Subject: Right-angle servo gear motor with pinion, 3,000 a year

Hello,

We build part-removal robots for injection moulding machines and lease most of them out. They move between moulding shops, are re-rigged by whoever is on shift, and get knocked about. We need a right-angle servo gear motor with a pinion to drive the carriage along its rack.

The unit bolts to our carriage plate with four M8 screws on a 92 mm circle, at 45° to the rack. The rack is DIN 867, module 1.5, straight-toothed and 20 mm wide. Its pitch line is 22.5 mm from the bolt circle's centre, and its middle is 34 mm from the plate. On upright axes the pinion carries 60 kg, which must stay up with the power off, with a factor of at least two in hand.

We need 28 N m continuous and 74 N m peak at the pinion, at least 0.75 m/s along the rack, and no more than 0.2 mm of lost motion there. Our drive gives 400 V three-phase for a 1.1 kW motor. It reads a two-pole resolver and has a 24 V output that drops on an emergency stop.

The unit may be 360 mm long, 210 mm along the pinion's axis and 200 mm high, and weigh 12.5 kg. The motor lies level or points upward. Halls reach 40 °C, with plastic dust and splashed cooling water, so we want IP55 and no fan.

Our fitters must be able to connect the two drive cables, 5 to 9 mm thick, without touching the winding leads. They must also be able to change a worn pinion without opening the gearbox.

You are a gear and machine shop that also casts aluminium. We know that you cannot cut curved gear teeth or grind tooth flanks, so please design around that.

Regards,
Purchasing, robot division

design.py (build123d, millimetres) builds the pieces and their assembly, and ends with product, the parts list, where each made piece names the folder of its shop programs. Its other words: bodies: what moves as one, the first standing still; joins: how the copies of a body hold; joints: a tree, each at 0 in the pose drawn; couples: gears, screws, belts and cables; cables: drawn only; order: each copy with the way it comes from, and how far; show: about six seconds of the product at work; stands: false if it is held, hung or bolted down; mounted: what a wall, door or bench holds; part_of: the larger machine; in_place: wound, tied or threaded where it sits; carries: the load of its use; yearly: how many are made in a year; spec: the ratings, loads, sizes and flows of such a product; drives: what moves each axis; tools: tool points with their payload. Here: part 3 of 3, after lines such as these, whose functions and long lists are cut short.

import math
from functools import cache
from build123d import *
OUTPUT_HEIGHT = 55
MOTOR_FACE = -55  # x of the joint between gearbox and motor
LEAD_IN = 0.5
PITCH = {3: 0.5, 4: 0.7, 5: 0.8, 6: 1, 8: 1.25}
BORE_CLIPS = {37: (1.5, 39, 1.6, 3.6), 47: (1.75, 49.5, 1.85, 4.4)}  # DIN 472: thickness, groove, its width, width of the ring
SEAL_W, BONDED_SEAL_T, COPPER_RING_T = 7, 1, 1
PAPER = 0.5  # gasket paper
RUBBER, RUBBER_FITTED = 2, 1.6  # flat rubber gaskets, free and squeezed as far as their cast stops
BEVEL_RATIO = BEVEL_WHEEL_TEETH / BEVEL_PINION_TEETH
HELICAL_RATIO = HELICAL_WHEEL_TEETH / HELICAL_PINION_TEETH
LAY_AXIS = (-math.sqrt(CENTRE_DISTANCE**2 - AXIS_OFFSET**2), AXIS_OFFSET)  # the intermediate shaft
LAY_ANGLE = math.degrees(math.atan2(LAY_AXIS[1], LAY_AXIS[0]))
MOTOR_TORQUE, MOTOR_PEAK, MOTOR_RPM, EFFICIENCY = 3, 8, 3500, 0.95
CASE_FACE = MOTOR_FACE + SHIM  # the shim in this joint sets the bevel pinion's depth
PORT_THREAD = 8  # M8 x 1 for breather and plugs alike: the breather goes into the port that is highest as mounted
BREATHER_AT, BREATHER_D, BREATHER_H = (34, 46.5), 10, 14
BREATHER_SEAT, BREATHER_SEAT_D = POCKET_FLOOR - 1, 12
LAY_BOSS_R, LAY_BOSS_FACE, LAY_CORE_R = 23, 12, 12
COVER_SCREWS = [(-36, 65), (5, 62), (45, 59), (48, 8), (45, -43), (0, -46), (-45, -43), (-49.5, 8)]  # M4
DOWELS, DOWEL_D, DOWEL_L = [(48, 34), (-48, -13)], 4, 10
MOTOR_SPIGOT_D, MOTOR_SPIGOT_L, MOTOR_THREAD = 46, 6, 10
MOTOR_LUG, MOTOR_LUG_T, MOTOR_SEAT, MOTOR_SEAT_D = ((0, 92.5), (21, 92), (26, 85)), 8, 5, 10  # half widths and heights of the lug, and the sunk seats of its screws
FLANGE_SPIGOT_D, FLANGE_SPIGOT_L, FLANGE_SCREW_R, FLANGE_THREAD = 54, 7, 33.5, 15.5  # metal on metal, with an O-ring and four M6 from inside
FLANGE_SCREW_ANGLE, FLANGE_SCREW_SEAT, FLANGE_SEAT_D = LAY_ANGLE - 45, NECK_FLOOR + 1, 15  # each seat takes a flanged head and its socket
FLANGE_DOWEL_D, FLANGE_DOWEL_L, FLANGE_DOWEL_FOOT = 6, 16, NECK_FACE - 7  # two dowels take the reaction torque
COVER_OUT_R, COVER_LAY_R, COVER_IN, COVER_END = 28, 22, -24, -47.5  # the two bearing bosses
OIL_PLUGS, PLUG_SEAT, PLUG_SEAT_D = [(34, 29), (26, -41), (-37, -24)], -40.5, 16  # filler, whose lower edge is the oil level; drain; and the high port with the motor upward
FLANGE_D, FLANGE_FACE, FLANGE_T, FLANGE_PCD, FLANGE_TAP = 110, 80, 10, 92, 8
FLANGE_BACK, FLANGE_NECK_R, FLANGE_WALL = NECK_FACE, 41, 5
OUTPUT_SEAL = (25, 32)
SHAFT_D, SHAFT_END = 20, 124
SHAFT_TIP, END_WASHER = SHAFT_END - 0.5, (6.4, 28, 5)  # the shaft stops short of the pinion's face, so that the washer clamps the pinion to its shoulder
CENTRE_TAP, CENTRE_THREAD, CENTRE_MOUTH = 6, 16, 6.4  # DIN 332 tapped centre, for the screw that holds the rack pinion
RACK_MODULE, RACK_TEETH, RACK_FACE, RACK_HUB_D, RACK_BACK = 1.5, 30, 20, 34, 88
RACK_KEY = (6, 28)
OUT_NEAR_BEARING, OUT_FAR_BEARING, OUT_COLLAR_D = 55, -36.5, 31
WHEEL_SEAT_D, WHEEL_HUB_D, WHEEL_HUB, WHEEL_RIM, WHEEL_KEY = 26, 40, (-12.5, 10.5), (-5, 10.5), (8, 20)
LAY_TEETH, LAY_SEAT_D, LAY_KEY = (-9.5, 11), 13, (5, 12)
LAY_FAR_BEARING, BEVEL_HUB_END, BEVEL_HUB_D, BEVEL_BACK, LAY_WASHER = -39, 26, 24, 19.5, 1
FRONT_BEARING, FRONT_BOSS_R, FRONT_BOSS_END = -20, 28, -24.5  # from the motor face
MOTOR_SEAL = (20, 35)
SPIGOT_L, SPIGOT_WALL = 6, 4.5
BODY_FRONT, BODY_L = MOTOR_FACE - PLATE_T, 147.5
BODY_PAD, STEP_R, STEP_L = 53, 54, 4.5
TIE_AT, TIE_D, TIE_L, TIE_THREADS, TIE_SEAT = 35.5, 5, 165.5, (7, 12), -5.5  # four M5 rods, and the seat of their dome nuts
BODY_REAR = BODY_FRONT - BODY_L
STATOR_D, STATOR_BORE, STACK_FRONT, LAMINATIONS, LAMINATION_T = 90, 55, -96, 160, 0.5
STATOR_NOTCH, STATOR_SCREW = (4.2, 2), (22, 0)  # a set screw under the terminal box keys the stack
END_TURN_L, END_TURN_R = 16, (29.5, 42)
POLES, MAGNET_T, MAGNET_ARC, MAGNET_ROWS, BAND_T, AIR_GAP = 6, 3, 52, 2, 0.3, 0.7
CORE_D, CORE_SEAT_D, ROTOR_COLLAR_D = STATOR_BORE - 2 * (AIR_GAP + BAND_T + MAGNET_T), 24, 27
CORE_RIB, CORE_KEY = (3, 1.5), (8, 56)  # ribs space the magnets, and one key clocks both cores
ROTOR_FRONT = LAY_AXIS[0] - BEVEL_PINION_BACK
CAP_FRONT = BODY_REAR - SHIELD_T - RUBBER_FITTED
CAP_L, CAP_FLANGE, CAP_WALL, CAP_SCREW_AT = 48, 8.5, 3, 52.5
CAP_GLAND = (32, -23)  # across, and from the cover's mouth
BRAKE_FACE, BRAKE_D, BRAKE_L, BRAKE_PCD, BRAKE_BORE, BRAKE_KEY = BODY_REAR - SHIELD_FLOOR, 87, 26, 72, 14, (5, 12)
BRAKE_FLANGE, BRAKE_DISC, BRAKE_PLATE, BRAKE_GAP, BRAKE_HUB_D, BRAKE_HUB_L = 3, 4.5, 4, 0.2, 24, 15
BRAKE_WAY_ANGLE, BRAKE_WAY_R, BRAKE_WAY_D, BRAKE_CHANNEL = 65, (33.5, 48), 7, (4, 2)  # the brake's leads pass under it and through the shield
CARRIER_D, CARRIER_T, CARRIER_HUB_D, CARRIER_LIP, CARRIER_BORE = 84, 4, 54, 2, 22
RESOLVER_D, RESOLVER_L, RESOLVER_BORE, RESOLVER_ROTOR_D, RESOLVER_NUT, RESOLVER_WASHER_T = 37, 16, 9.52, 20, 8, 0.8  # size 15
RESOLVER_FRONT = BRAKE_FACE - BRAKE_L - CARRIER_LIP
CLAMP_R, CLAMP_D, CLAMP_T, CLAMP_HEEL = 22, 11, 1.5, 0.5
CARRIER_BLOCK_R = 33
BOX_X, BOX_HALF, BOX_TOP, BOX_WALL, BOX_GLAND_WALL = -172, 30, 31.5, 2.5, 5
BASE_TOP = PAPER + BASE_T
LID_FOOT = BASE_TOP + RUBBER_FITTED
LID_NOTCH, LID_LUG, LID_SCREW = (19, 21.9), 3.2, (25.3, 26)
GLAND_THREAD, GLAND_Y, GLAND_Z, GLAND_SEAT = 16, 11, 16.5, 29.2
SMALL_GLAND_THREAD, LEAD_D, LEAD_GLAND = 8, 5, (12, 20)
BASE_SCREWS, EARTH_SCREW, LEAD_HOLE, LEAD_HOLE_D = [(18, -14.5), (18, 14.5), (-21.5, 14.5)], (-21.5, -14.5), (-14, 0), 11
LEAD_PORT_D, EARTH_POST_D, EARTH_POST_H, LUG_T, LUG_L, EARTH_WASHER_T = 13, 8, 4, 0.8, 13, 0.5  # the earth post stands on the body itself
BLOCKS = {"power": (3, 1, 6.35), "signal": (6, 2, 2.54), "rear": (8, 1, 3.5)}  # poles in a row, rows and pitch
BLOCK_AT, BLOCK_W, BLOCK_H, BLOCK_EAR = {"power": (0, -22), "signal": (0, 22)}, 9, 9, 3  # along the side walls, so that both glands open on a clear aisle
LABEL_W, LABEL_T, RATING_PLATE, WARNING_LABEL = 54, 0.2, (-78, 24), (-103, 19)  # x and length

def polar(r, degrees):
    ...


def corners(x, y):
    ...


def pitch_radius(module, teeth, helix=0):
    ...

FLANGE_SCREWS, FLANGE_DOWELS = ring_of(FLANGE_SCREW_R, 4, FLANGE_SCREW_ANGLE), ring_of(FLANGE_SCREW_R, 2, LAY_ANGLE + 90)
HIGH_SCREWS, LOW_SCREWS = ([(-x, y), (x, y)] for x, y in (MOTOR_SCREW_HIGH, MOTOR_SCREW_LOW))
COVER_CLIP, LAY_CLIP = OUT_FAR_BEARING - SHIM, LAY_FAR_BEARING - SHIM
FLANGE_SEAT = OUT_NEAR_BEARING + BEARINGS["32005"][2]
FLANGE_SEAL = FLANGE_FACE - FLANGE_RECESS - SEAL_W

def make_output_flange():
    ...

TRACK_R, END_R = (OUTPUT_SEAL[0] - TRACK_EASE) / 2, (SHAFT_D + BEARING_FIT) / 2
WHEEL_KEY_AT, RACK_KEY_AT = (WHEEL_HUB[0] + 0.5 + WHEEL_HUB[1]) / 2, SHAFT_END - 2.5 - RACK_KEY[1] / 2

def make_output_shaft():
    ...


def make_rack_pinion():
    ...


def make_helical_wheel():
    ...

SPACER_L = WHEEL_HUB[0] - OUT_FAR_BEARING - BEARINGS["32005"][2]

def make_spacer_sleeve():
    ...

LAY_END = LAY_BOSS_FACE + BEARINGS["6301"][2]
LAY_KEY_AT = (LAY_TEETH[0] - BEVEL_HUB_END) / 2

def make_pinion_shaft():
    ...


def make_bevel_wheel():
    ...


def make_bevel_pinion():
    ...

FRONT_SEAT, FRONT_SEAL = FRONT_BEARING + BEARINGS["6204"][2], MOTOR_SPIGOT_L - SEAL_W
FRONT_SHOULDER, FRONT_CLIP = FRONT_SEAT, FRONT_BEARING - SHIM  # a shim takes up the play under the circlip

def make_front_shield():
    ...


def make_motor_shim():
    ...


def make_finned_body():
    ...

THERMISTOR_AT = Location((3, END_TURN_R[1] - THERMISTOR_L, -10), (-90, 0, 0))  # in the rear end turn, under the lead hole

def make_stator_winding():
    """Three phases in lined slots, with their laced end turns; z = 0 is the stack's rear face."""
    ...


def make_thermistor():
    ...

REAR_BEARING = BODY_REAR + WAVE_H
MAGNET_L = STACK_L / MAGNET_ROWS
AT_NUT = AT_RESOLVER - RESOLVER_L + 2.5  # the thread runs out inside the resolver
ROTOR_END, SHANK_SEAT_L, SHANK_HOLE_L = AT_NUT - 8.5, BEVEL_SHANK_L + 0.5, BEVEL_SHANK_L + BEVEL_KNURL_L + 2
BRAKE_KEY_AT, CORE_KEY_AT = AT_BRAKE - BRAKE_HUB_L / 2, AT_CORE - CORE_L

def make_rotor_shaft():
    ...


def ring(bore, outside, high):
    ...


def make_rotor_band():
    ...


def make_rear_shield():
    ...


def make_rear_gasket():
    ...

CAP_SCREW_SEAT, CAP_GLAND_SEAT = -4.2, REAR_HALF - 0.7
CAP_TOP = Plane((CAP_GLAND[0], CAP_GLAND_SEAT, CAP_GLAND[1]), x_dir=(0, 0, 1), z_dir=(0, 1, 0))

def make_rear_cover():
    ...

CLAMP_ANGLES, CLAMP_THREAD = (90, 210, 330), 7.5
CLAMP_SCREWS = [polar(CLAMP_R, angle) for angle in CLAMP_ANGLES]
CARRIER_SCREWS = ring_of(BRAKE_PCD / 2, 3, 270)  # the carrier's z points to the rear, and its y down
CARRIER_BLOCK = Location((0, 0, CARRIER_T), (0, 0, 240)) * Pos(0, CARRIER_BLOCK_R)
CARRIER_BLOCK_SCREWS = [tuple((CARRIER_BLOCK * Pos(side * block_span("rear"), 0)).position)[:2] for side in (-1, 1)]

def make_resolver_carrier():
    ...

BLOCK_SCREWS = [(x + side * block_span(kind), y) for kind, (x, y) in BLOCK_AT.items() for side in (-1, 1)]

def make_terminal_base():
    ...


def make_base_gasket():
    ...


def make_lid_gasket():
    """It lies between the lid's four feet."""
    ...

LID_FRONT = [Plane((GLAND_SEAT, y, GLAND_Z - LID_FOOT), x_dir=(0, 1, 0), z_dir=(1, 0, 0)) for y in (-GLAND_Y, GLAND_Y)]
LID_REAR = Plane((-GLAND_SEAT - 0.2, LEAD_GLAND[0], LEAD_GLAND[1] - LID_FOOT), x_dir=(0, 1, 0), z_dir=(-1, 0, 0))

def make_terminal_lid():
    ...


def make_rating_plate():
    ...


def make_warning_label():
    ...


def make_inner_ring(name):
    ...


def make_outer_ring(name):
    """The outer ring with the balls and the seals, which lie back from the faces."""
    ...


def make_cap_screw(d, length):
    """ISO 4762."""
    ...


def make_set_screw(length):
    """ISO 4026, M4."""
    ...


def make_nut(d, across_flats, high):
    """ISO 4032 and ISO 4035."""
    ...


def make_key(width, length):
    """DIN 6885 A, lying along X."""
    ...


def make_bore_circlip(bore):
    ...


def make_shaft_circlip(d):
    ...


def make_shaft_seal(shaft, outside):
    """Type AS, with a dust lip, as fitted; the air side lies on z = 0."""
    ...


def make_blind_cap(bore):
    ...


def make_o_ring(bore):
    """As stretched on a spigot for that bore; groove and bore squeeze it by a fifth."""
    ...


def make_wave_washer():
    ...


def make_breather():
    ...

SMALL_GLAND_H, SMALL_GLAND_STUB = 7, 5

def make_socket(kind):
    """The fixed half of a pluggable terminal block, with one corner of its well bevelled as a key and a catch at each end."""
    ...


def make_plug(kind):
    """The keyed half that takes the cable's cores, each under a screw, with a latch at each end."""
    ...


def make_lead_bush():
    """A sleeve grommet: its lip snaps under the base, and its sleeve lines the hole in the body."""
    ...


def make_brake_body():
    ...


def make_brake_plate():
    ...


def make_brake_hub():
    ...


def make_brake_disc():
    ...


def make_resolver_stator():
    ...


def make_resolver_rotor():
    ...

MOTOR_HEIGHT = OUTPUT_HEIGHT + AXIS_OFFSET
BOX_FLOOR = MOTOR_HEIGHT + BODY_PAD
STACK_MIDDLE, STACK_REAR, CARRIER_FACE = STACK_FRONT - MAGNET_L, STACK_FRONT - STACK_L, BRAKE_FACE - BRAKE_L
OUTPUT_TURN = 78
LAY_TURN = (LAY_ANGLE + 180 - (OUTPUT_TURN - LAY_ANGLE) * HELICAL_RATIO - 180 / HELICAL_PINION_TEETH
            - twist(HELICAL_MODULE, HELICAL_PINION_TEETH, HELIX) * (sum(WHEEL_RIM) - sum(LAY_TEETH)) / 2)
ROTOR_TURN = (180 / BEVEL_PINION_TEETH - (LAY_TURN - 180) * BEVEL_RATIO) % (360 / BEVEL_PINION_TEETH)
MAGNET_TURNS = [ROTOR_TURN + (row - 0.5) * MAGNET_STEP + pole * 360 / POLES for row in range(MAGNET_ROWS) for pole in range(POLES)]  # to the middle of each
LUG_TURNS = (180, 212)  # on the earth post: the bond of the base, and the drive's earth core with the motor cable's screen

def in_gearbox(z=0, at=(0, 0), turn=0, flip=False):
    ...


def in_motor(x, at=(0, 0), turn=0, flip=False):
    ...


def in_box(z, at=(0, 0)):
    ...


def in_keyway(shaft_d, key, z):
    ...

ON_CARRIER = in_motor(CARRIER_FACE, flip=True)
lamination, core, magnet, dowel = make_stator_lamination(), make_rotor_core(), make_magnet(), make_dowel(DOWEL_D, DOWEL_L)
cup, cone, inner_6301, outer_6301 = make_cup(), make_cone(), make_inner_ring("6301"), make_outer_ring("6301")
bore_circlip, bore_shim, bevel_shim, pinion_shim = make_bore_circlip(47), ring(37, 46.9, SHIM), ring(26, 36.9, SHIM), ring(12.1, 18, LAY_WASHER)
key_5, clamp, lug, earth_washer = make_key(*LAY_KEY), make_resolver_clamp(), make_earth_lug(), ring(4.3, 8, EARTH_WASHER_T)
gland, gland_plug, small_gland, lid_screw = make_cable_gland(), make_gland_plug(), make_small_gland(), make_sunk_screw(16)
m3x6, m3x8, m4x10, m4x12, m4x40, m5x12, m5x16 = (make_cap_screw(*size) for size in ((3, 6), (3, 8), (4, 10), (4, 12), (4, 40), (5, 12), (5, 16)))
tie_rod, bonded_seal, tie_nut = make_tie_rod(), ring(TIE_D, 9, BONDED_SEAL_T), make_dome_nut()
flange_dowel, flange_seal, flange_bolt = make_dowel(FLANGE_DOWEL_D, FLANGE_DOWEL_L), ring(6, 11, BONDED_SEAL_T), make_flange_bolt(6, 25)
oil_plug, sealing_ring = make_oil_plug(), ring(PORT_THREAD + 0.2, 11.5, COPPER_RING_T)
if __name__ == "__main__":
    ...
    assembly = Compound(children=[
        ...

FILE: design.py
        *[in_gearbox(PLUG_SEAT - COPPER_RING_T, at, flip=True) * oil_plug for at in OIL_PLUGS],  # Oil plug
        in_gearbox(BREATHER_SEAT, BREATHER_AT) * sealing_ring,  # Breather ring-1
        in_gearbox(BREATHER_SEAT + COPPER_RING_T, BREATHER_AT) * make_breather(),  # Breather-1
        in_gearbox() * make_output_flange(),  # Output flange-1
        in_gearbox(FLANGE_BACK - FLANGE_SPIGOT_L / 2) * make_o_ring(FLANGE_SPIGOT_D),  # Flange O-ring-1
        *[in_gearbox(FLANGE_SCREW_SEAT, at, flip=True) * flange_seal for at in FLANGE_SCREWS],  # Flange seal
        *[in_gearbox(FLANGE_SCREW_SEAT - BONDED_SEAL_T, at, flip=True) * flange_bolt for at in FLANGE_SCREWS],  # Flange screw
        *[in_gearbox(FLANGE_DOWEL_FOOT, at) * flange_dowel for at in FLANGE_DOWELS],  # Flange dowel
        in_gearbox(FLANGE_SEAL + SEAL_W, flip=True) * make_shaft_seal(2 * TRACK_R, OUTPUT_SEAL[1]),  # Output seal-1
        in_gearbox(COVER_END) * make_blind_cap(47),  # Blind cap-1
        in_gearbox(COVER_END, LAY_AXIS) * make_blind_cap(37),  # Bevel cap-1
        *[seat * cup for seat in (in_gearbox(FLANGE_SEAT, flip=True), in_gearbox(OUT_FAR_BEARING))],  # Output bearing outer
        *[seat * cone for seat in (in_gearbox(FLANGE_SEAT, flip=True), in_gearbox(OUT_FAR_BEARING))],  # Output bearing inner
        in_gearbox(COVER_CLIP) * bore_shim,  # Output shim-1
        in_gearbox(COVER_CLIP - BORE_CLIPS[47][0]) * bore_circlip,  # Output circlip-1
        in_gearbox(turn=OUTPUT_TURN) * make_output_shaft(),  # Output shaft-1
        in_gearbox(turn=OUTPUT_TURN) * make_helical_wheel(),  # Helical wheel-1
        in_gearbox(turn=OUTPUT_TURN) * in_keyway(WHEEL_SEAT_D, WHEEL_KEY, WHEEL_KEY_AT) * make_key(*WHEEL_KEY),  # Wheel key-1
        in_gearbox(WHEEL_HUB[0] - SPACER_L) * make_spacer_sleeve(),  # Spacer sleeve-1
        in_gearbox(turn=OUTPUT_TURN) * make_rack_pinion(),  # Rack pinion-1
        in_gearbox(turn=OUTPUT_TURN) * in_keyway(SHAFT_D, RACK_KEY, RACK_KEY_AT) * make_key(*RACK_KEY),  # Output key-1
        in_gearbox(SHAFT_END) * ring(*END_WASHER),  # End washer-1
        in_gearbox(SHAFT_END + END_WASHER[2]) * make_cap_screw(CENTRE_TAP, 16),  # End screw-1
        in_gearbox(0, LAY_AXIS, LAY_TURN) * make_pinion_shaft(),  # Pinion shaft-1
        in_gearbox(0, LAY_AXIS, LAY_TURN, flip=True) * make_bevel_wheel(),  # Bevel wheel-1
        in_gearbox(0, LAY_AXIS, LAY_TURN) * in_keyway(LAY_SEAT_D, LAY_KEY, LAY_KEY_AT) * key_5,  # Bevel key-1
        *[in_gearbox(z, LAY_AXIS) * pinion_shim for z in (LAY_TEETH[1], -BEVEL_HUB_END - LAY_WASHER)],  # Pinion shim
        *[in_gearbox(z, LAY_AXIS) * bevel_shim for z in (LAY_END, LAY_CLIP)],  # Bevel shim
        in_gearbox(LAY_CLIP - BORE_CLIPS[37][0], LAY_AXIS) * make_bore_circlip(37),  # Bevel circlip-1
        in_gearbox(LAY_BOSS_FACE, LAY_AXIS) * outer_6301,  # Pinion bearing outer-1
        in_gearbox(LAY_BOSS_FACE, LAY_AXIS) * inner_6301,  # Pinion bearing inner-1
        in_gearbox(LAY_FAR_BEARING, LAY_AXIS) * outer_6301,  # Bevel bearing outer-1
        in_gearbox(LAY_FAR_BEARING, LAY_AXIS) * inner_6301,  # Bevel bearing inner-1
        in_motor(MOTOR_FACE) * make_front_shield(),  # Front shield-1
        in_motor(MOTOR_FACE + MOTOR_SPIGOT_L / 2) * make_o_ring(MOTOR_SPIGOT_D),  # Gearbox O-ring-1
        *[in_motor(x) * make_o_ring(STATOR_D) for x in (BODY_FRONT - SPIGOT_L / 2, BODY_REAR + SPIGOT_L / 2)],  # Body O-ring
        in_motor(MOTOR_FACE) * make_motor_shim(),  # Motor shim-1
        *[in_motor(CASE_FACE + MOTOR_SEAT, at) * m5x12 for at in HIGH_SCREWS],  # Motor screw
        *[in_motor(BODY_FRONT, at, flip=True) * m5x16 for at in LOW_SCREWS],  # Lower motor screw
        in_motor(MOTOR_FACE + FRONT_SEAL) * make_shaft_seal(*MOTOR_SEAL),  # Motor seal-1
        in_motor(MOTOR_FACE + FRONT_BEARING) * make_outer_ring("6204"),  # Front bearing outer-1
        in_motor(MOTOR_FACE + FRONT_BEARING) * make_inner_ring("6204"),  # Front bearing inner-1
        in_motor(MOTOR_FACE + FRONT_CLIP) * bore_shim,  # Front shim-1
        in_motor(MOTOR_FACE + FRONT_CLIP - BORE_CLIPS[47][0]) * bore_circlip,  # Front circlip-1
        in_motor(MOTOR_FACE + FRONT_SEAT) * make_shaft_circlip(20),  # Rotor circlip-1
        in_motor(ROTOR_FRONT, turn=ROTOR_TURN) * make_rotor_shaft(),  # Rotor shaft-1
        in_motor(LAY_AXIS[0], turn=ROTOR_TURN, flip=True) * make_bevel_pinion(),  # Bevel pinion-1
        in_motor(ROTOR_FRONT, turn=ROTOR_TURN) * in_keyway(CORE_SEAT_D, CORE_KEY, CORE_KEY_AT) * make_key(*CORE_KEY),  # Core key-1
        *[in_motor(STACK_MIDDLE, turn=ROTOR_TURN, flip=flip) * core for flip in (False, True)],  # Rotor core
        *[in_motor(STACK_REAR + k // POLES * MAGNET_L, turn=turn - MAGNET_ARC / 2) * magnet for k, turn in enumerate(MAGNET_TURNS)],  # Magnet
        in_motor(STACK_REAR) * make_rotor_band(),  # Rotor band-1
        in_motor(BODY_FRONT) * make_finned_body(),  # Finned body-1
        *[in_motor(STACK_REAR + k * LAMINATION_T) * lamination for k in range(LAMINATIONS)],  # Stator lamination
        in_motor(STACK_REAR) * make_stator_winding(),  # Stator winding-1
        in_motor(STACK_REAR) * THERMISTOR_AT * make_thermistor(),  # Thermistor-1
        in_motor(BODY_REAR) * make_rear_shield(),  # Rear shield-1
        *[in_motor(MOTOR_FACE - LEAD_IN, at, flip=True) * tie_rod for at in corners(TIE_AT, TIE_AT)],  # Tie rod
        *[in_motor(BODY_REAR + TIE_SEAT, at, flip=True) * bonded_seal for at in corners(TIE_AT, TIE_AT)],  # Bonded seal
        *[in_motor(BODY_REAR + TIE_SEAT - BONDED_SEAL_T, at, flip=True) * tie_nut for at in corners(TIE_AT, TIE_AT)],  # Tie nut
        in_motor(BODY_REAR) * make_wave_washer(),  # Wave washer-1
        in_motor(REAR_BEARING) * make_outer_ring("6203"),  # Rear bearing outer-1
        in_motor(REAR_BEARING) * make_inner_ring("6203"),  # Rear bearing inner-1
        in_motor(BRAKE_FACE, flip=True) * make_brake_body(),  # Brake body-1
        in_motor(BRAKE_FACE, flip=True) * make_brake_plate(),  # Brake plate-1
        in_motor(BRAKE_FACE - BRAKE_FLANGE, turn=ROTOR_TURN, flip=True) * make_brake_disc(),  # Brake disc-1
        in_motor(BRAKE_FACE - BRAKE_FLANGE, turn=ROTOR_TURN, flip=True) * make_brake_hub(),  # Brake hub-1
        in_motor(ROTOR_FRONT, turn=ROTOR_TURN) * in_keyway(BRAKE_BORE, BRAKE_KEY, BRAKE_KEY_AT) * key_5,  # Brake key-1
        in_motor(BRAKE_FACE - BRAKE_FLANGE - BRAKE_HUB_L, flip=True) * make_shaft_circlip(BRAKE_BORE),  # Brake circlip-1
        ON_CARRIER * make_resolver_carrier(),  # Resolver carrier-1
        *[ON_CARRIER * Pos(*at, CARRIER_T) * m4x40 for at in CARRIER_SCREWS],  # Brake screw
        in_motor(RESOLVER_FRONT, flip=True) * make_resolver_stator(),  # Resolver stator-1
        in_motor(RESOLVER_FRONT, flip=True) * make_resolver_rotor(),  # Resolver rotor-1
        in_motor(RESOLVER_FRONT - RESOLVER_L, flip=True) * ring(8.4, 13, RESOLVER_WASHER_T),  # Resolver washer-1
        in_motor(RESOLVER_FRONT - RESOLVER_L - RESOLVER_WASHER_T, flip=True) * make_nut(RESOLVER_NUT, 13, 4),  # Resolver nut-1

        *[ON_CARRIER * Rot(0, 0, angle) * Pos(CLAMP_R, 0, CARRIER_LIP + RESOLVER_L) * clamp for angle in CLAMP_ANGLES],  # Resolver clamp
        *[ON_CARRIER * Pos(*at, CARRIER_LIP + RESOLVER_L + CLAMP_T) * m3x8 for at in CLAMP_SCREWS],  # Clamp screw
        ON_CARRIER * CARRIER_BLOCK * make_socket("rear"),  # Rear socket-1
        ON_CARRIER * CARRIER_BLOCK * make_plug("rear"),  # Rear plug-1
        *[ON_CARRIER * Pos(*at, CARRIER_T + BLOCK_EAR) * m3x6 for at in CARRIER_BLOCK_SCREWS],  # Socket screw
        in_motor(CAP_FRONT + (RUBBER_FITTED - RUBBER) / 2) * make_rear_gasket(),  # Rear gasket-1
        in_motor(CAP_FRONT) * make_rear_cover(),  # Rear cover-1
        *[in_motor(CAP_FRONT + CAP_SCREW_SEAT, at, flip=True) * m4x12 for at in corners(CAP_SCREW_AT, CAP_SCREW_AT)],  # Rear cover screw
        in_motor(CAP_FRONT) * CAP_TOP.location * small_gland,  # Small gland-1
        in_box(0, STATOR_SCREW) * make_set_screw(BODY_PAD - STATOR_D / 2 + STATOR_NOTCH[1]),  # Stator screw-1
        in_box(0) * make_base_gasket(),  # Base gasket-1
        in_box(PAPER) * make_terminal_base(),  # Terminal base-1
        in_box(BASE_TOP, BASE_SCREWS[0]) * lug,  # Earth lug-1
        *[in_box(BASE_TOP + LUG_T * (at == BASE_SCREWS[0]), at) * earth_washer for at in BASE_SCREWS],  # Earth washer
        *[in_box(BASE_TOP + LUG_T * (at == BASE_SCREWS[0]) + EARTH_WASHER_T, at) * m4x10 for at in BASE_SCREWS],  # Base screw
        in_box(BASE_TOP, LEAD_HOLE) * make_lead_bush(),  # Lead bush-1
        in_box(0, EARTH_SCREW) * ring(4.3, EARTH_POST_D, EARTH_POST_H),  # Earth post-1
        *[in_box(EARTH_POST_H + k * LUG_T, EARTH_SCREW) * Rot(0, 0, turn) * lug for k, turn in enumerate(LUG_TURNS)],  # Earth lug
        in_box(EARTH_POST_H + 2 * LUG_T, EARTH_SCREW) * earth_washer,  # Earth washer-4
        in_box(EARTH_POST_H + 2 * LUG_T + EARTH_WASHER_T, EARTH_SCREW) * m4x12,  # Earth screw-1
        in_box(BASE_TOP, BLOCK_AT["power"]) * make_socket("power"),  # Power socket-1
        in_box(BASE_TOP, BLOCK_AT["power"]) * make_plug("power"),  # Power plug-1
        in_box(BASE_TOP, BLOCK_AT["signal"]) * make_socket("signal"),  # Signal socket-1
        in_box(BASE_TOP, BLOCK_AT["signal"]) * make_plug("signal"),  # Signal plug-1
        *[in_box(BASE_TOP + BLOCK_EAR, at) * m3x6 for at in BLOCK_SCREWS],  # Socket screw
        in_box(BASE_TOP + (RUBBER_FITTED - RUBBER) / 2) * make_lid_gasket(),  # Lid gasket-1
        in_box(LID_FOOT) * make_terminal_lid(),  # Terminal lid-1
        *[in_box(LID_FOOT + LID_LUG, at) * lid_screw for at in corners(*LID_SCREW)],  # Lid screw
        *[in_box(LID_FOOT) * seat.location * gland for seat in LID_FRONT],  # Cable gland
        *[in_box(LID_FOOT) * seat.location * gland_plug for seat in LID_FRONT],  # Gland plug
        in_box(LID_FOOT) * LID_REAR.location * small_gland,  # Small gland-2
        Pos(RATING_PLATE[0], 0, BOX_FLOOR) * make_rating_plate(),  # Rating plate-1
        Pos(WARNING_LABEL[0], 0, BOX_FLOOR) * make_warning_label(),  # Warning label-1
    ])


def copies(name, count, first=1):
    return [f"{name}-{k}" for k in range(first, first + count)]


def made(name, material, finish, **more):
    return {name: {"folder": name.lower().replace(" ", "_"), "material": material, "finish": finish, **more}}


def bought(name, what, material, finish, **more):
    return {name: {"bought": what, "material": material, "finish": finish, **more}}


def bearing(name, size):
    return {f"{name} bearing {part}": {"bought": f"BEARING {size}"} for part in ("inner", "outer")}


def named_bearing(name, what, *grams):
    return {f"{name} bearing {part}": {"bought": what, "material": "bearing steel 100Cr6", "finish": "ground steel", "grams": mass} for part, mass in zip(("inner", "outer"), grams)}


def male(d, pitch, length):
    return [{"male": True, "d": d, "pitch": pitch, "from": [0, 0, 0], "to": [0, 0, -length]}]


def put(names, way, travel, **more):
    return {"put": [names] if isinstance(names, str) else names, "from": way, "travel": travel, **more}


def cable(d, finish, *points):
    return {"d": d, "finish": finish, "through": [["frame", list(at), list(way)] for at, way in points]}


def box_point(x, y, z):
    return BOX_X + x, y, BOX_FLOOR + z


def motor_point(x, r, angle):
    return x, polar(r, angle)[0], MOTOR_HEIGHT + polar(r, angle)[1]


def radial(angle, way=1):
    return 0, *polar(way, angle)


def brake_way(side):
    """A lead from the brake's coil, under the brake, through the rear shield and on to the end turn."""
    at = lambda x, r: motor_point(x, r, BRAKE_WAY_ANGLE - math.degrees(side / r))
    (inner, outer), low = BRAKE_WAY_R, BRAKE_FACE + BRAKE_CHANNEL[1] / 2
    return [(at(CARRIER_FACE + 6, BRAKE_D / 2), radial(BRAKE_WAY_ANGLE)), (at(CARRIER_FACE + 10.5, outer), FRONT), (at(low - 4.5, outer), FRONT),
            (at(low, outer - 4.5), radial(BRAKE_WAY_ANGLE, -1)), (at(low, inner + 3.5), radial(BRAKE_WAY_ANGLE, -1)), (at(low + 4.5, inner - 1), FRONT),
            ((STACK_REAR - END_TURN_L - 1, side, MOTOR_HEIGHT + END_TURN_R[1] - 1.6), (1, 0, 1))]


def across_shaft(angle):
    return polar(1, angle)[0], 0, polar(1, angle)[1]


FRONT, REAR, NEAR, FAR, UP, DOWN = [1, 0, 0], [-1, 0, 0], [0, -1, 0], [0, 1, 0], [0, 0, 1], [0, 0, -1]
BLACK, GEAR_BLACK = "#26252a paint", "#2c2f38 paint"
DIE_CAST, GRAVITY_CAST, CASE_HARDENED, TEMPERED = "aluminium A380", "aluminium A356", "case-hardening steel 16MnCr5", "alloy steel 42CrMo4"
GASKET_PAPER = "card"
BRAKE = "slim spring-applied holding brake for servo motors, 5 N m, 24 V 15 W, bore 14, 87 x 26"
RESOLVER = "brushless resolver size 15, bore 9.52, 2 poles, 7 V 10 kHz"
BLOCK_NAMES = {"Power": "pluggable terminal block, 3 poles, 6.35 mm, 630 V 12 A, keyed and latched",
               "Signal": "pluggable terminal block, 2 x 6 poles, 2.54 mm, 160 V 4 A, keyed and latched",
               "Rear": "pluggable terminal block, 8 poles, 3.5 mm, 160 V 8 A, keyed and latched"}
BALL_6301 = "deep-groove ball bearing 6301, 12 x 37 x 12"  # C = 10.1 kN
STACK, MAGNETS = copies("Stator lamination", LAMINATIONS), copies("Magnet", POLES * MAGNET_ROWS)
RATIO = BEVEL_RATIO * HELICAL_RATIO
RATED, PEAK = (round(torque * RATIO * EFFICIENCY) for torque in (MOTOR_TORQUE, MOTOR_PEAK))
RACK_FORCE = round(RATED * 1000 / pitch_radius(RACK_MODULE, RACK_TEETH), -1)
LAY_AT = [LAY_AXIS[0], 0, MOTOR_HEIGHT]
MESH = [pitch_radius(RACK_MODULE, RACK_TEETH), RACK_FACE / 2 - SHAFT_END, OUTPUT_HEIGHT]
WINDING_TOP, LANE = END_TURN_R[1] - BODY_PAD, BASE_TOP + 6.5
POWER_POLES, SIGNAL_POLES = ([BLOCK_AT[kind][0] + (k - (BLOCKS[kind][0] - 1) / 2) * BLOCKS[kind][2] for k in range(BLOCKS[kind][0])] for kind in ("power", "signal"))
POWER_SIDE, SIGNAL_SIDE = BLOCK_AT["power"][1] + BLOCK_W / 2, BLOCK_AT["signal"][1] - BLOCK_W / 2
PHASES = [("brown plastic", (-14.8, -2.6)), ("black plastic", (-12.8, -2.2)), ("grey plastic", (-11.2, -0.8))]  # where each rises through the bush
CAP_GLAND_X = CAP_FRONT + CAP_GLAND[1]
SERVICE_LOOP = [(14, 15), (15, -45), (16, -110), (17, -175), (18, -250)]  # a turn of cable round the carrier lets the cover come off
RIBBON_ANGLE = 8  # the resolver's lead passes beside a clamp, and down along the carrier's hub into the rear socket
RIBBON_WAY = [(CARRIER_LIP + RESOLVER_L, 17, REAR), (23.4, 22.4, radial(RIBBON_ANGLE)), (18, 27.7, FRONT), (10.5, 27.7, FRONT),
              (7.3, (CARRIER_BLOCK_R - BLOCK_W / 2) / math.cos(math.radians(30 - RIBBON_ANGLE)), radial(RIBBON_ANGLE))]

product = {
    "name": "Right-angle servo gear motor with rack pinion",
    "yearly": 3000,
    "pieces": {
        **made("Gear housing", GRAVITY_CAST, GEAR_BLACK),
        **made("Gear cover", DIE_CAST, GEAR_BLACK),
        **made("Output flange", GRAVITY_CAST, "aluminium"),
        **made("Cover gasket", GASKET_PAPER, "#5d7f6a plastic"),
        **made("Motor shim", "steel DC01", "bright steel"),
        **made("Output shaft", "steel C45", "bright steel"),
        **made("Rack pinion", CASE_HARDENED, "steel"),
        **made("Helical wheel", CASE_HARDENED, "steel"),
        **made("Spacer sleeve", "free-cutting steel 11SMnPb30", "steel"),
        **made("Pinion shaft", CASE_HARDENED, "steel"),
        **made("Bevel wheel", CASE_HARDENED, "steel"),
        **made("Bevel pinion", CASE_HARDENED, "steel"),
        **made("Front shield", DIE_CAST, GEAR_BLACK),
        **made("Finned body", "aluminium 6063-T6", BLACK),
        **made("Tie rod", TEMPERED, "blackened steel", threads=[{"male": True, "d": TIE_D, "pitch": PITCH[TIE_D], "from": [0, 0, start], "to": [0, 0, end]}
                                                                  for start, end in ((0, TIE_THREADS[0]), (TIE_L, TIE_L - TIE_THREADS[1]))]),
        **made("Stator lamination", "electrical steel M400-50A", "steel"),
        **made("Rotor shaft", TEMPERED, "bright steel", threads=[{"male": True, "d": RESOLVER_NUT, "pitch": 1, "from": [0, 0, AT_NUT], "to": [0, 0, ROTOR_END]}]),
        **made("Rotor core", "sintered steel", "steel"),
        **made("Rear shield", DIE_CAST, BLACK),
        **made("Resolver carrier", "aluminium 6061-T6", "aluminium"),
        **made("Rear gasket", "rubber NBR", "black rubber"),
        **made("Rear cover", DIE_CAST, BLACK),
        **made("Base gasket", GASKET_PAPER, "black plastic"),
        **made("Terminal base", "aluminium 5052-H32", BLACK),
        **made("Lid gasket", "rubber NBR", "black rubber"),
        **made("Terminal lid", DIE_CAST, BLACK),
        **made("Rating plate", "PET", "#b9b4b2 plastic"),
        **made("Warning label", "PET", "#f2b632 plastic"),
        **named_bearing("Output", "taper roller bearing 32005, 25 x 47 x 15", 74, 36), **named_bearing("Pinion", BALL_6301, 14, 46), **named_bearing("Bevel", BALL_6301, 14, 46),
        **bearing("Front", "6204"), **bearing("Rear", "6203"),
        **{name: {"bought": size, "finish": "blackened steel"} for name, size in {
            "Gear cover screw": "ISO4762 M4x12", "Rear cover screw": "ISO4762 M4x12", "Motor screw": "ISO4762 M5x12", "Lower motor screw": "ISO4762 M5x16"}.items()},
        **bought("Lid screw", "countersunk screw ISO 7046 M3 x 16, cross recess, 8.8", "bolt steel 23MnB4", "blackened steel", threads=[{**male(3, PITCH[3], 16)[0], "from": [0, 0, -1.65]}]),
        **bought("Flange screw", "hex flange bolt M6 x 25, class 8.8, zinc plated, DIN 6921", "steel, class 8.8", "zinc steel", grams=9.8, threads=[{**male(6, PITCH[6], 25)[0], "from": [0, 0, -2]}]),
        **bought("Tie nut", "flanged dome nut M5, smooth flange 11.8, class 8, zinc plated", "steel, class 8", "zinc steel", grams=3.3,
                 threads=[{"male": False, "d": TIE_D, "pitch": PITCH[TIE_D], "from": [0, 0, 0], "to": [0, 0, 6]}]),
        **{name: {"bought": size} for name, size in {
            "End screw": "ISO4762 M6x16", "Brake screw": "ISO4762 M4x40", "Clamp screw": "ISO4762 M3x8", "Socket screw": "ISO4762 M3x6",
            "Base screw": "ISO4762 M4x10", "Earth screw": "ISO4762 M4x12", "Resolver nut": "ISO4035 M8x1",
            "Stator screw": "ISO4026 M4x10", "Dowel": f"ISO2338 {DOWEL_D}x{DOWEL_L}", "Flange dowel": f"ISO2338 {FLANGE_DOWEL_D}x{FLANGE_DOWEL_L}",
            "Gearbox O-ring": "ORING 43x1.5", "Flange O-ring": "ORING 51x1.5", "Body O-ring": "ORING 87x1.5"}.items()},
        **bought("Output seal", "rotary shaft seal 25 x 32 x 7, type AS, nbr", "rubber NBR", "black rubber", grams=5),
        **bought("Motor seal", "rotary shaft seal 20 x 35 x 7, type AS, fkm", "rubber FKM", "brown rubber", grams=10),
        **bought("Blind cap", "sealing end cap 47 x 7, steel in nbr", "rubber NBR", "black rubber", grams=16),
        **bought("Bevel cap", "sealing end cap 37 x 5, steel in nbr", "rubber NBR", "black rubber", grams=9),
        **bought("Oil plug", "screw plug DIN908 M8x1, steel, hexagon socket 4", "mild steel S235", "zinc steel", grams=5.1, threads=male(PORT_THREAD, 1, 8)),
        **bought("Sealing ring", "flat sealing ring DIN 7603 8 x 11.5 x 1, copper, for M8", "copper", "copper"),
        **bought("Bonded seal", "bonded seal M5, self-centring, 5.7 x 9 x 1, steel with nitrile lip", "steel and rubber NBR", "zinc steel", grams=0.3),
        **bought("Flange seal", "bonded seal M6, self-centring, 6.7 x 11 x 1, steel with nitrile lip", "steel and rubber NBR", "zinc steel", grams=0.4),
        **bought("Lead bush", "rubber sleeve grommet for hole 11 and panel 3, bore 9, 12 long", "rubber EPDM", "black rubber", grams=0.6),
        **bought("Breather", "gearbox breather valve M8 x 1, spring-loaded, opens at 0.2 bar", "brass C360", "nickel", grams=11, threads=male(PORT_THREAD, 1, 8)),
        **bought("Breather ring", "flat sealing ring DIN 7603 8 x 11.5 x 1, copper, for M8", "copper", "copper"),
        **bought("Output circlip", "bore circlip DIN 472 47 x 1.75, groove 49.5 x 1.85", "spring steel", "blackened steel", flexible=True),
        **bought("Front circlip", "bore circlip DIN 472 47 x 1.75, groove 49.5 x 1.85", "spring steel", "blackened steel", flexible=True),
        **bought("Bevel circlip", "bore circlip DIN 472 37 x 1.5, groove 39 x 1.6", "spring steel", "blackened steel", flexible=True),
        **bought("Rotor circlip", "shaft circlip DIN 471 20 x 1.2, groove 19 x 1.3", "spring steel", "blackened steel", flexible=True),
        **bought("Brake circlip", "shaft circlip DIN 471 14 x 1, groove 13.4 x 1.1", "spring steel", "blackened steel", flexible=True),
        **bought("Output shim", "shim ring 37 x 47 x 0.5, steel, DIN 988", "steel DC01", "bright steel"),
        **bought("Front shim", "shim ring 37 x 47 x 0.5, steel, DIN 988", "steel DC01", "bright steel"),
        **bought("Pinion shim", "shim ring 12 x 18 x 1, steel, DIN 988", "steel DC01", "bright steel"),
        **bought("Bevel shim", "shim ring 26 x 37 x 0.5, steel, DIN 988", "steel DC01", "bright steel"),
        **bought("Output key", "parallel key DIN6885 A 6 x 6 x 28, steel C45", "steel C45", "bright steel"),
        **bought("End washer", "thick end washer for M6, 6.4 x 28 x 5, steel C45, zinc plated", "steel C45", "zinc steel"),
        **bought("Wheel key", "parallel key DIN6885 A 8 x 7 x 20, steel C45", "steel C45", "bright steel"),
        **bought("Bevel key", "parallel key DIN6885 A 5 x 5 x 12, steel C45", "steel C45", "bright steel"),
        **bought("Brake key", "parallel key DIN6885 A 5 x 5 x 12, steel C45", "steel C45", "bright steel"),
        **bought("Core key", "parallel key DIN6885 A 8 x 7 x 56, steel C45", "steel C45", "bright steel"),
        **bought("Wave washer", "wave spring washer for bearing 6203, 39.6 x 33.2 x 0.5, free height 3, 70 N at 1.9", "spring steel", "bright steel", grams=1.4, flexible=True),
        **bought("Magnet", "NdFeB arc magnet N38SH, 47 x 53 x 39.6, 52 degrees", "neodymium", "nickel", grams=20),
        **bought("Rotor band", "glass-fibre banding tape in epoxy, wound on", "glass fibre", "#c9b98a plastic", grams=8),
        **bought("Stator winding", "motor winding of enamelled copper wire in slot liners, 3 phases in star, 6 poles, 400 V 2.6 A, class F", "copper", "copper", grams=760),
        **bought("Thermistor", "PTC winding thermistor 150 C, DIN 44081", "ceramic", "black plastic", grams=0.3),
        **bought("Brake body", BRAKE, "mild steel S235", "zinc steel", grams=620),
        **bought("Brake plate", BRAKE, "mild steel S235", "steel", grams=160),
        **bought("Brake disc", BRAKE, "aluminium disc with linings", "black plastic", grams=32),
        **bought("Brake hub", "splined hub for the holding brake, 24 x 15, bore 14 with keyway", "steel C45", "steel", grams=30),
        **bought("Resolver stator", RESOLVER, "steel and copper", "steel", grams=62),
        **bought("Resolver rotor", RESOLVER, "steel and copper", "copper", grams=24),
        **bought("Resolver clamp", "servo cleat for M3, 11 across, heel 0.5", "stainless steel 304", "stainless steel"),
        **bought("Resolver washer", "ribbed lock washer for M8, 8.4 x 13 x 0.8", "spring steel", "blackened steel"),
        **{f"{name} {half}": {"bought": block, "material": "PA6-GF30 V0", "finish": "green plastic"} for name, block in BLOCK_NAMES.items() for half in ("socket", "plug")},
        **bought("Earth post", "tinned brass spacer for M4, 4.3 x 8 x 4", "brass C360", "tin"),
        **bought("Earth washer", "serrated lock washer DIN 6798 A, 4.3 x 8 x 0.5", "spring steel", "zinc steel"),
        **bought("Earth lug", "crimp ring terminal M4, bare, 0.5-1.5 mm2", "copper", "tin", grams=0.6),
        **bought("Cable gland", "cable gland M16 x 1.5 with dome nut, cable 4.5 to 10 mm, nylon, IP68", "PA6", "black plastic", grams=6, threads=male(GLAND_THREAD, 1.5, 7)),
        **bought("Gland plug", "blanking plug for an M16 cable gland, 10 x 14, nitrile rubber", "rubber NBR", "black rubber", grams=1.3),
        **bought("Small gland", "brass cable gland M8 x 1, cable 3.5 to 5 mm, IP68", "brass C360", "nickel", grams=4, threads=male(SMALL_GLAND_THREAD, 1, SMALL_GLAND_STUB)),
    },
    "bodies": {
        "frame": ["Gear housing-1"],
        "output": ["Output shaft-1", "Rack pinion-1", "Output key-1", "End washer-1", "End screw-1", "Helical wheel-1", "Wheel key-1", "Spacer sleeve-1", *copies("Output bearing inner", 2)],
        "intermediate": ["Pinion shaft-1", "Bevel wheel-1", "Bevel key-1", *copies("Pinion shim", 2), "Pinion bearing inner-1", "Bevel bearing inner-1"],
        "rotor": ["Rotor shaft-1", *copies("Rotor core", 2), "Core key-1", *MAGNETS, "Rotor band-1", "Bevel pinion-1", "Front bearing inner-1", "Rear bearing inner-1", "Rotor circlip-1",
                  "Brake disc-1", "Brake hub-1", "Brake key-1", "Brake circlip-1", "Resolver rotor-1", "Resolver washer-1", "Resolver nut-1"],
    },
    "joins": [
        *[[name, "Output shaft-1", "press"] for name in ("Rack pinion-1", "Helical wheel-1", *copies("Output bearing inner", 2))],
        *[[name, "Pinion shaft-1", "press"] for name in ("Bevel wheel-1", "Pinion bearing inner-1", "Bevel bearing inner-1")],
        *[[name, "Rotor shaft-1", "press"] for name in (*copies("Rotor core", 2), "Bevel pinion-1", "Front bearing inner-1", "Rear bearing inner-1")],
        *[[name, "Rotor core-2" if k < POLES else "Rotor core-1", "glue"] for k, name in enumerate(MAGNETS)],
        ["Rotor band-1", "Magnet-1", "glue"],  # its resin cures on all twelve magnets
        *[[sheet, after, "weld"] for sheet, after in zip(STACK, STACK[1:])],  # three seams along the pack
        *[[name, "Finned body-1", "press"] for name in STACK],  # the body is heated and shrunk on the whole stack
        ["Stator winding-1", STACK[0], "glue"],  # winding and stack are impregnated with resin as one
        ["Thermistor-1", "Stator winding-1", "glue"],  # laced into the end turn and impregnated with it
        *[[name, "Gear housing-1", "press"] for name in (*copies("Dowel", 2), *copies("Flange dowel", 2))],
        *[[name, "Output flange-1", "press"] for name in ("Output seal-1", "Output bearing outer-1")],
        *[[name, "Gear cover-1", "press"] for name in ("Blind cap-1", "Bevel cap-1")],
        ["Motor seal-1", "Front shield-1", "press"],
        *[[f"{name} plug-1", f"{name} socket-1", "snap"] for name in BLOCK_NAMES],
        ["Lead bush-1", "Terminal base-1", "snap"],
        *[[plug, gland, "press"] for plug, gland in zip(copies("Gland plug", 2), copies("Cable gland", 2))],  # the dome nut squeezes the gland's seal on the plug
        ["Rating plate-1", "Finned body-1", "glue"], ["Warning label-1", "Finned body-1", "glue"],
    ],
    "joints": [
        {"name": "output", "type": "hinge", "on": "frame", "moves": "output", "at": [0, 0, OUTPUT_HEIGHT], "axis": NEAR},
        {"name": "intermediate", "type": "hinge", "on": "frame", "moves": "intermediate", "at": LAY_AT, "axis": NEAR},
        {"name": "rotor", "type": "hinge", "on": "frame", "moves": "rotor", "at": [STACK_FRONT, 0, MOTOR_HEIGHT], "axis": FRONT},
    ],
    "couples": [
        {"follows": "intermediate", "drive": "output", "ratio": -HELICAL_RATIO, "between": ["Pinion shaft-1", "Helical wheel-1"]},
        {"follows": "rotor", "drive": "intermediate", "ratio": -BEVEL_RATIO, "between": ["Bevel pinion-1", "Bevel wheel-1"]},
    ],
    "drives": [{"joint": "output", "by": ["Stator winding-1", "Rotor core-1"], "rated": RATED, "peak": PEAK, "speed": round(MOTOR_RPM * 6 / RATIO), "brake": True}],
    # the pinion holds no tool: on an upright rack it carries the moving axis at its pitch circle, with half the rated torque
    "tools": [{"on": "Rack pinion-1", "at": MESH, "payload_kg": 60}],
    # Supplies, all from the servo drive in the robot's cabinet, whose two cables come in through the M16 glands and end in the plugs of the terminal box:
    #   400 V three-phase, 2.6 A rated and 7 A peak: power plug U, V, W, three 0.75 mm2 leads to the winding
    #   earth: the drive's PE core and the motor cable's screen go under the earth screw in the finned body, by a lug and past no plug; a lead bonds the base
    #   24 V 0.63 A from the drive's brake output: signal plug 1 and 2, two leads inside the motor, brake coil
    #   7 V 10 kHz 50 mA excitation, with sine and cosine back: signal plug 3 to 8, rear cable (3 x 2 x 0.14 mm2 under one screen), rear plug 1 to 6, resolver
    #   2.5 V sensing: signal plug 9 and 10, two leads to the thermistor
    #   screens: signal plug 11 joins the resolver screen to the rear cable's, which ends insulated on rear plug 7; 12 takes that of brake and thermistor; both are earthed at the drive
    # Fuses, overcurrent trip and the thermistor's cut-out are in the drive.
    # The stop button acts on the drive: it ramps down, takes the torque off and drops the 24 V, so that the springs close the brake.
    # Each lead is drawn to the face of its block; the stripped cores of the rear cable have slack under the lid
    "cables": [
        *[cable(1.6, finish, (box_point(*at, WINDING_TOP), UP), (box_point(*at, BASE_TOP + 1), UP), (box_point(pole, POWER_SIDE + 6, LANE), (0.3, -1, 0)), (box_point(pole, POWER_SIDE, LANE), NEAR))
          for (finish, at), pole in zip(PHASES, POWER_POLES)],
        cable(1.6, "green plastic", (box_point(EARTH_SCREW[0] + LUG_L, EARTH_SCREW[1], EARTH_POST_H + 1.7), FRONT), (box_point(BASE_SCREWS[0][0] - LUG_L, BASE_SCREWS[0][1], BASE_TOP + 1.7), FRONT)),
        *[cable(0.9, "white plastic", (box_point(x, 2.6, WINDING_TOP), UP), (box_point(x, 2.6, BASE_TOP), UP), (box_point(pole - 2, 10, BASE_TOP + 3.5), (0.6, 1, 0)), (box_point(pole, SIGNAL_SIDE, BASE_TOP + 3), FAR))
          for x, pole in zip((-14, -12.6), SIGNAL_POLES[2:])],
        *[cable(1.4, finish, *brake_way(side), (box_point(-16.8, side, -6), UP), (box_point(-16.8, side, BASE_TOP + 2), UP), (box_point(pole - 3, 11, LANE + 1), (0.6, 1, 0)), (box_point(pole, SIGNAL_SIDE, LANE), FAR))
          for finish, side, pole in zip(("red plastic", "blue plastic"), (0.8, -0.8), SIGNAL_POLES)],
        cable(LEAD_D, "black rubber", (box_point(SIGNAL_POLES[-1] - 1, SIGNAL_SIDE, LANE), (-0.6, -0.8, 0.1)), (box_point(-8, LEAD_GLAND[0] - 1.5, LEAD_GLAND[1] - 3.5), (-1, 0, 0.5)),
              (box_point(-22, LEAD_GLAND[0], LEAD_GLAND[1]), REAR), (box_point(-37, LEAD_GLAND[0], LEAD_GLAND[1]), REAR),
              ((CAP_GLAND_X + 11, 27, MOTOR_HEIGHT + 75), (-0.8, 0.6, 0)), ((CAP_GLAND_X, CAP_GLAND[0], MOTOR_HEIGHT + 66), DOWN),
              ((CAP_GLAND_X, CAP_GLAND[0], MOTOR_HEIGHT + 53), DOWN),
              *[(motor_point(CARRIER_FACE - back, 50, angle), radial(angle - 90)) for back, angle in SERVICE_LOOP], (motor_point(CARRIER_FACE - 16, 38.5, 43), DOWN)),
        cable(1, "grey plastic", *[(motor_point(CARRIER_FACE - back, r, RIBBON_ANGLE), way) for back, r, way in RIBBON_WAY]),  # ribbon of six cores
    ],
    # Screws and nuts go in with medium thread locker, which no join lists
    # Motor and gearbox are built and tested apart. No fit is pressed through balls or rollers.
    "order": [
        put("Gear housing-1", FAR, 10),
        put(copies("Dowel", 2), FAR, 20),
        put(copies("Flange dowel", 2), NEAR, 20),
        put("Breather ring-1", NEAR, 30),
        put("Breather-1", NEAR, 30),
        {"group": "flange", "steps": [put("Output flange-1", FAR, 10), put("Output bearing outer-1", FAR, 40), put("Flange O-ring-1", FAR, 20)]},
        put("@flange", NEAR, 30),
        put(copies("Flange seal", 4), FAR, 110),
        put(copies("Flange screw", 4), FAR, 110),
        {"group": "output shaft", "steps": [put("Output shaft-1", FAR, 10), put("Wheel key-1", across_shaft(OUTPUT_TURN), 20), put("Helical wheel-1", FAR, 60), put("Spacer sleeve-1", FAR, 30),
                                            put("Output bearing inner-2", FAR, 30), put("Output bearing inner-1", NEAR, 80)]},
        {"group": "intermediate shaft", "steps": [put("Pinion shaft-1", FAR, 10), put("Bevel key-1", across_shaft(LAY_TURN), 20), put("Bevel wheel-1", FAR, 40),
                                                  put("Pinion shim-2", FAR, 20), put(["Bevel bearing outer-1", "Bevel bearing inner-1"], FAR, 20),
                                                  put("Pinion shim-1", NEAR, 20), put(["Pinion bearing outer-1", "Pinion bearing inner-1"], NEAR, 20)]},
        {"group": "gear train", "steps": [put("@output shaft", FAR, 10), put("@intermediate shaft", across_shaft(LAY_ANGLE), 30)]},  # meshed in a fixture, and lowered in as one
        put("Bevel shim-1", FAR, 70),
        put("@gear train", FAR, 170),
        put("Cover gasket-1", FAR, 20),
        put("Gear cover-1", FAR, 30),
        put(copies("Gear cover screw", len(COVER_SCREWS)), FAR, 30),
        put("Output bearing outer-2", FAR, 30),
        put(["Output shim-1", "Bevel shim-2"], FAR, 20),  # to an end play of 0.05 at most
        put(["Output circlip-1", "Bevel circlip-1"], FAR, 20),
        put("Output seal-1", NEAR, 70),
        put("Output key-1", across_shaft(OUTPUT_TURN), 20),
        put("Rack pinion-1", NEAR, 50),  # warmed to 150 C, so that it slides on to its shoulder
        put("End washer-1", NEAR, 20),
        put("End screw-1", NEAR, 30),  # tightened once the pinion is cold, since its shrinking would slacken the screw
        put(["Blind cap-1", "Bevel cap-1"], FAR, 20),
        {"group": "rotor", "steps": [put("Rotor shaft-1", REAR, 10), put("Core key-1", radial(ROTOR_TURN), 20), put("Rotor core-1", REAR, 180), put("Rotor core-2", REAR, 140),
                                     *[put(name, radial(turn), 20) for name, turn in zip(MAGNETS, MAGNET_TURNS)],
                                     {"put": ["Rotor band-1"], "in_place": "wound"}, put(["Rear bearing outer-1", "Rear bearing inner-1"], REAR, 80)]},  # balanced before its bearing goes on
        {"group": "wound stack", "steps": [*[put(name, FRONT, 5) for name in STACK], {"put": ["Stator winding-1"], "in_place": "wound"}, put("Thermistor-1", UP, 20)]},  # welded before it is wound
        {"group": "stator", "steps": [put("Finned body-1", FRONT, 10), put("@wound stack", FRONT, 140), put("Stator screw-1", UP, 20)]},
        {"group": "rear end", "steps": [put("Rear shield-1", REAR, 10), put("Wave washer-1", FRONT, 30), put("Body O-ring-2", FRONT, 30)]},
        {"group": "lid", "steps": [put("Terminal lid-1", UP, 10), put(copies("Cable gland", 2), FRONT, 20), put(copies("Gland plug", 2), FRONT, 20), put("Small gland-2", REAR, 20)]},
        {"group": "motor", "steps": [
            put("Front shield-1", REAR, 10),
            put(["Front bearing outer-1", "Front bearing inner-1"], REAR, 30),
            put("Front shim-1", REAR, 20),
            put("Front circlip-1", REAR, 20),
            put("@rotor", REAR, 50),  # a sleeve through the seal's seat backs the inner ring
            put("Rotor circlip-1", FRONT, 30),
            put("Motor seal-1", FRONT, 20),
            put("Bevel pinion-1", FRONT, 30),  # the shaft's rear end stands on an anvil
            put("Gearbox O-ring-1", FRONT, 30),
            put("Body O-ring-1", REAR, 210),
            put(copies("Tie rod", 4), REAR, 220),
            put("@stator", REAR, 210),  # on a slide, while a centre holds the rotor against its pull
            put("@rear end", REAR, 80),
            put(copies("Bonded seal", 4), REAR, 60),
            put(copies("Tie nut", 4), REAR, 60),
            {"put": ["Brake key-1"], "path": [[10 * share for share in radial(ROTOR_TURN)], [-50, 0, 0]]},
            put("Brake hub-1", REAR, 60),
            put("Brake circlip-1", REAR, 40),
            put(["Brake body-1", "Brake plate-1", "Brake disc-1"], REAR, 60),
            put("Resolver carrier-1", REAR, 40),
            put(copies("Brake screw", 3), REAR, 70),
            put("Resolver rotor-1", REAR, 30),
            put("Resolver washer-1", REAR, 20),
            put("Resolver nut-1", REAR, 20),
            put("Resolver stator-1", REAR, 30),
            put(copies("Resolver clamp", 3), REAR, 20),
            put(copies("Clamp screw", 3), REAR, 20),
            put("Rear socket-1", REAR, 30),
            put(copies("Socket screw", 2), REAR, 30),
            put("Rear plug-1", REAR, 20),
            put("Rear gasket-1", REAR, 60),
            put("Rear cover-1", REAR, 60),
            put(copies("Rear cover screw", 4), REAR, 70),
            put("Small gland-1", UP, 20),
            put("Base gasket-1", UP, 20),
            put("Terminal base-1", UP, 20),
            put("Lead bush-1", UP, 20),
            put("Earth post-1", UP, 20),  # post, lugs and washers lie on bare metal
            put(copies("Earth lug", 2), UP, 20),
            put("Earth lug-3", UP, 20),
            put(copies("Earth washer", 4), UP, 20),
            put(copies("Base screw", len(BASE_SCREWS)), UP, 30),
            put("Earth screw-1", UP, 30),
            put(["Power socket-1", "Signal socket-1"], UP, 20),
            put(copies("Socket screw", 4, 3), UP, 30),
            put(["Power plug-1", "Signal plug-1"], UP, 20),
            put("Lid gasket-1", UP, 30),
            put("@lid", UP, 40),
            put(copies("Lid screw", 4), UP, 50),
            put(["Rating plate-1", "Warning label-1"], UP, 20),
            put("Motor shim-1", FRONT, 40),
        ]},
        put("@motor", REAR, 40),  # taken off again to read the contact pattern and change the shim
        put(copies("Motor screw", 2), FRONT, 30),
        {"put": copies("Lower motor screw", 2), "path": [[-20, 0, 0], [0, 0, -20]]},  # driven along the fins with a ball-end key
        put(copies("Sealing ring", len(OIL_PLUGS)), FAR, 20),
        put(copies("Oil plug", len(OIL_PLUGS)), FAR, 20),  # the filler's after 0.35 l of synthetic oil, grade 320, in which both wheels dip
    ],
    "show": [{"move": {"output": 720}, "seconds": 2.2}, {"move": {"output": 810}, "seconds": 0.8}, {"move": {"output": 720}, "seconds": 0.8}, {"move": {"output": 0}, "seconds": 2.2}],
    "carries": [{"on": ["Rack pinion-1"], "newtons": RACK_FORCE}],
    "stands": False,
    "mounted": ["Output flange-1"],
    "part_of": "linear axis of a part-removal robot",
    "spec": {"grams": 11000, "volts": 400, "watts": 1100, "ip": 55, "mates": [["Output flange-1", f"PCD {FLANGE_PCD}"]], "loads": [{"joint": "output", "newton_metres": PEAK}]},
}
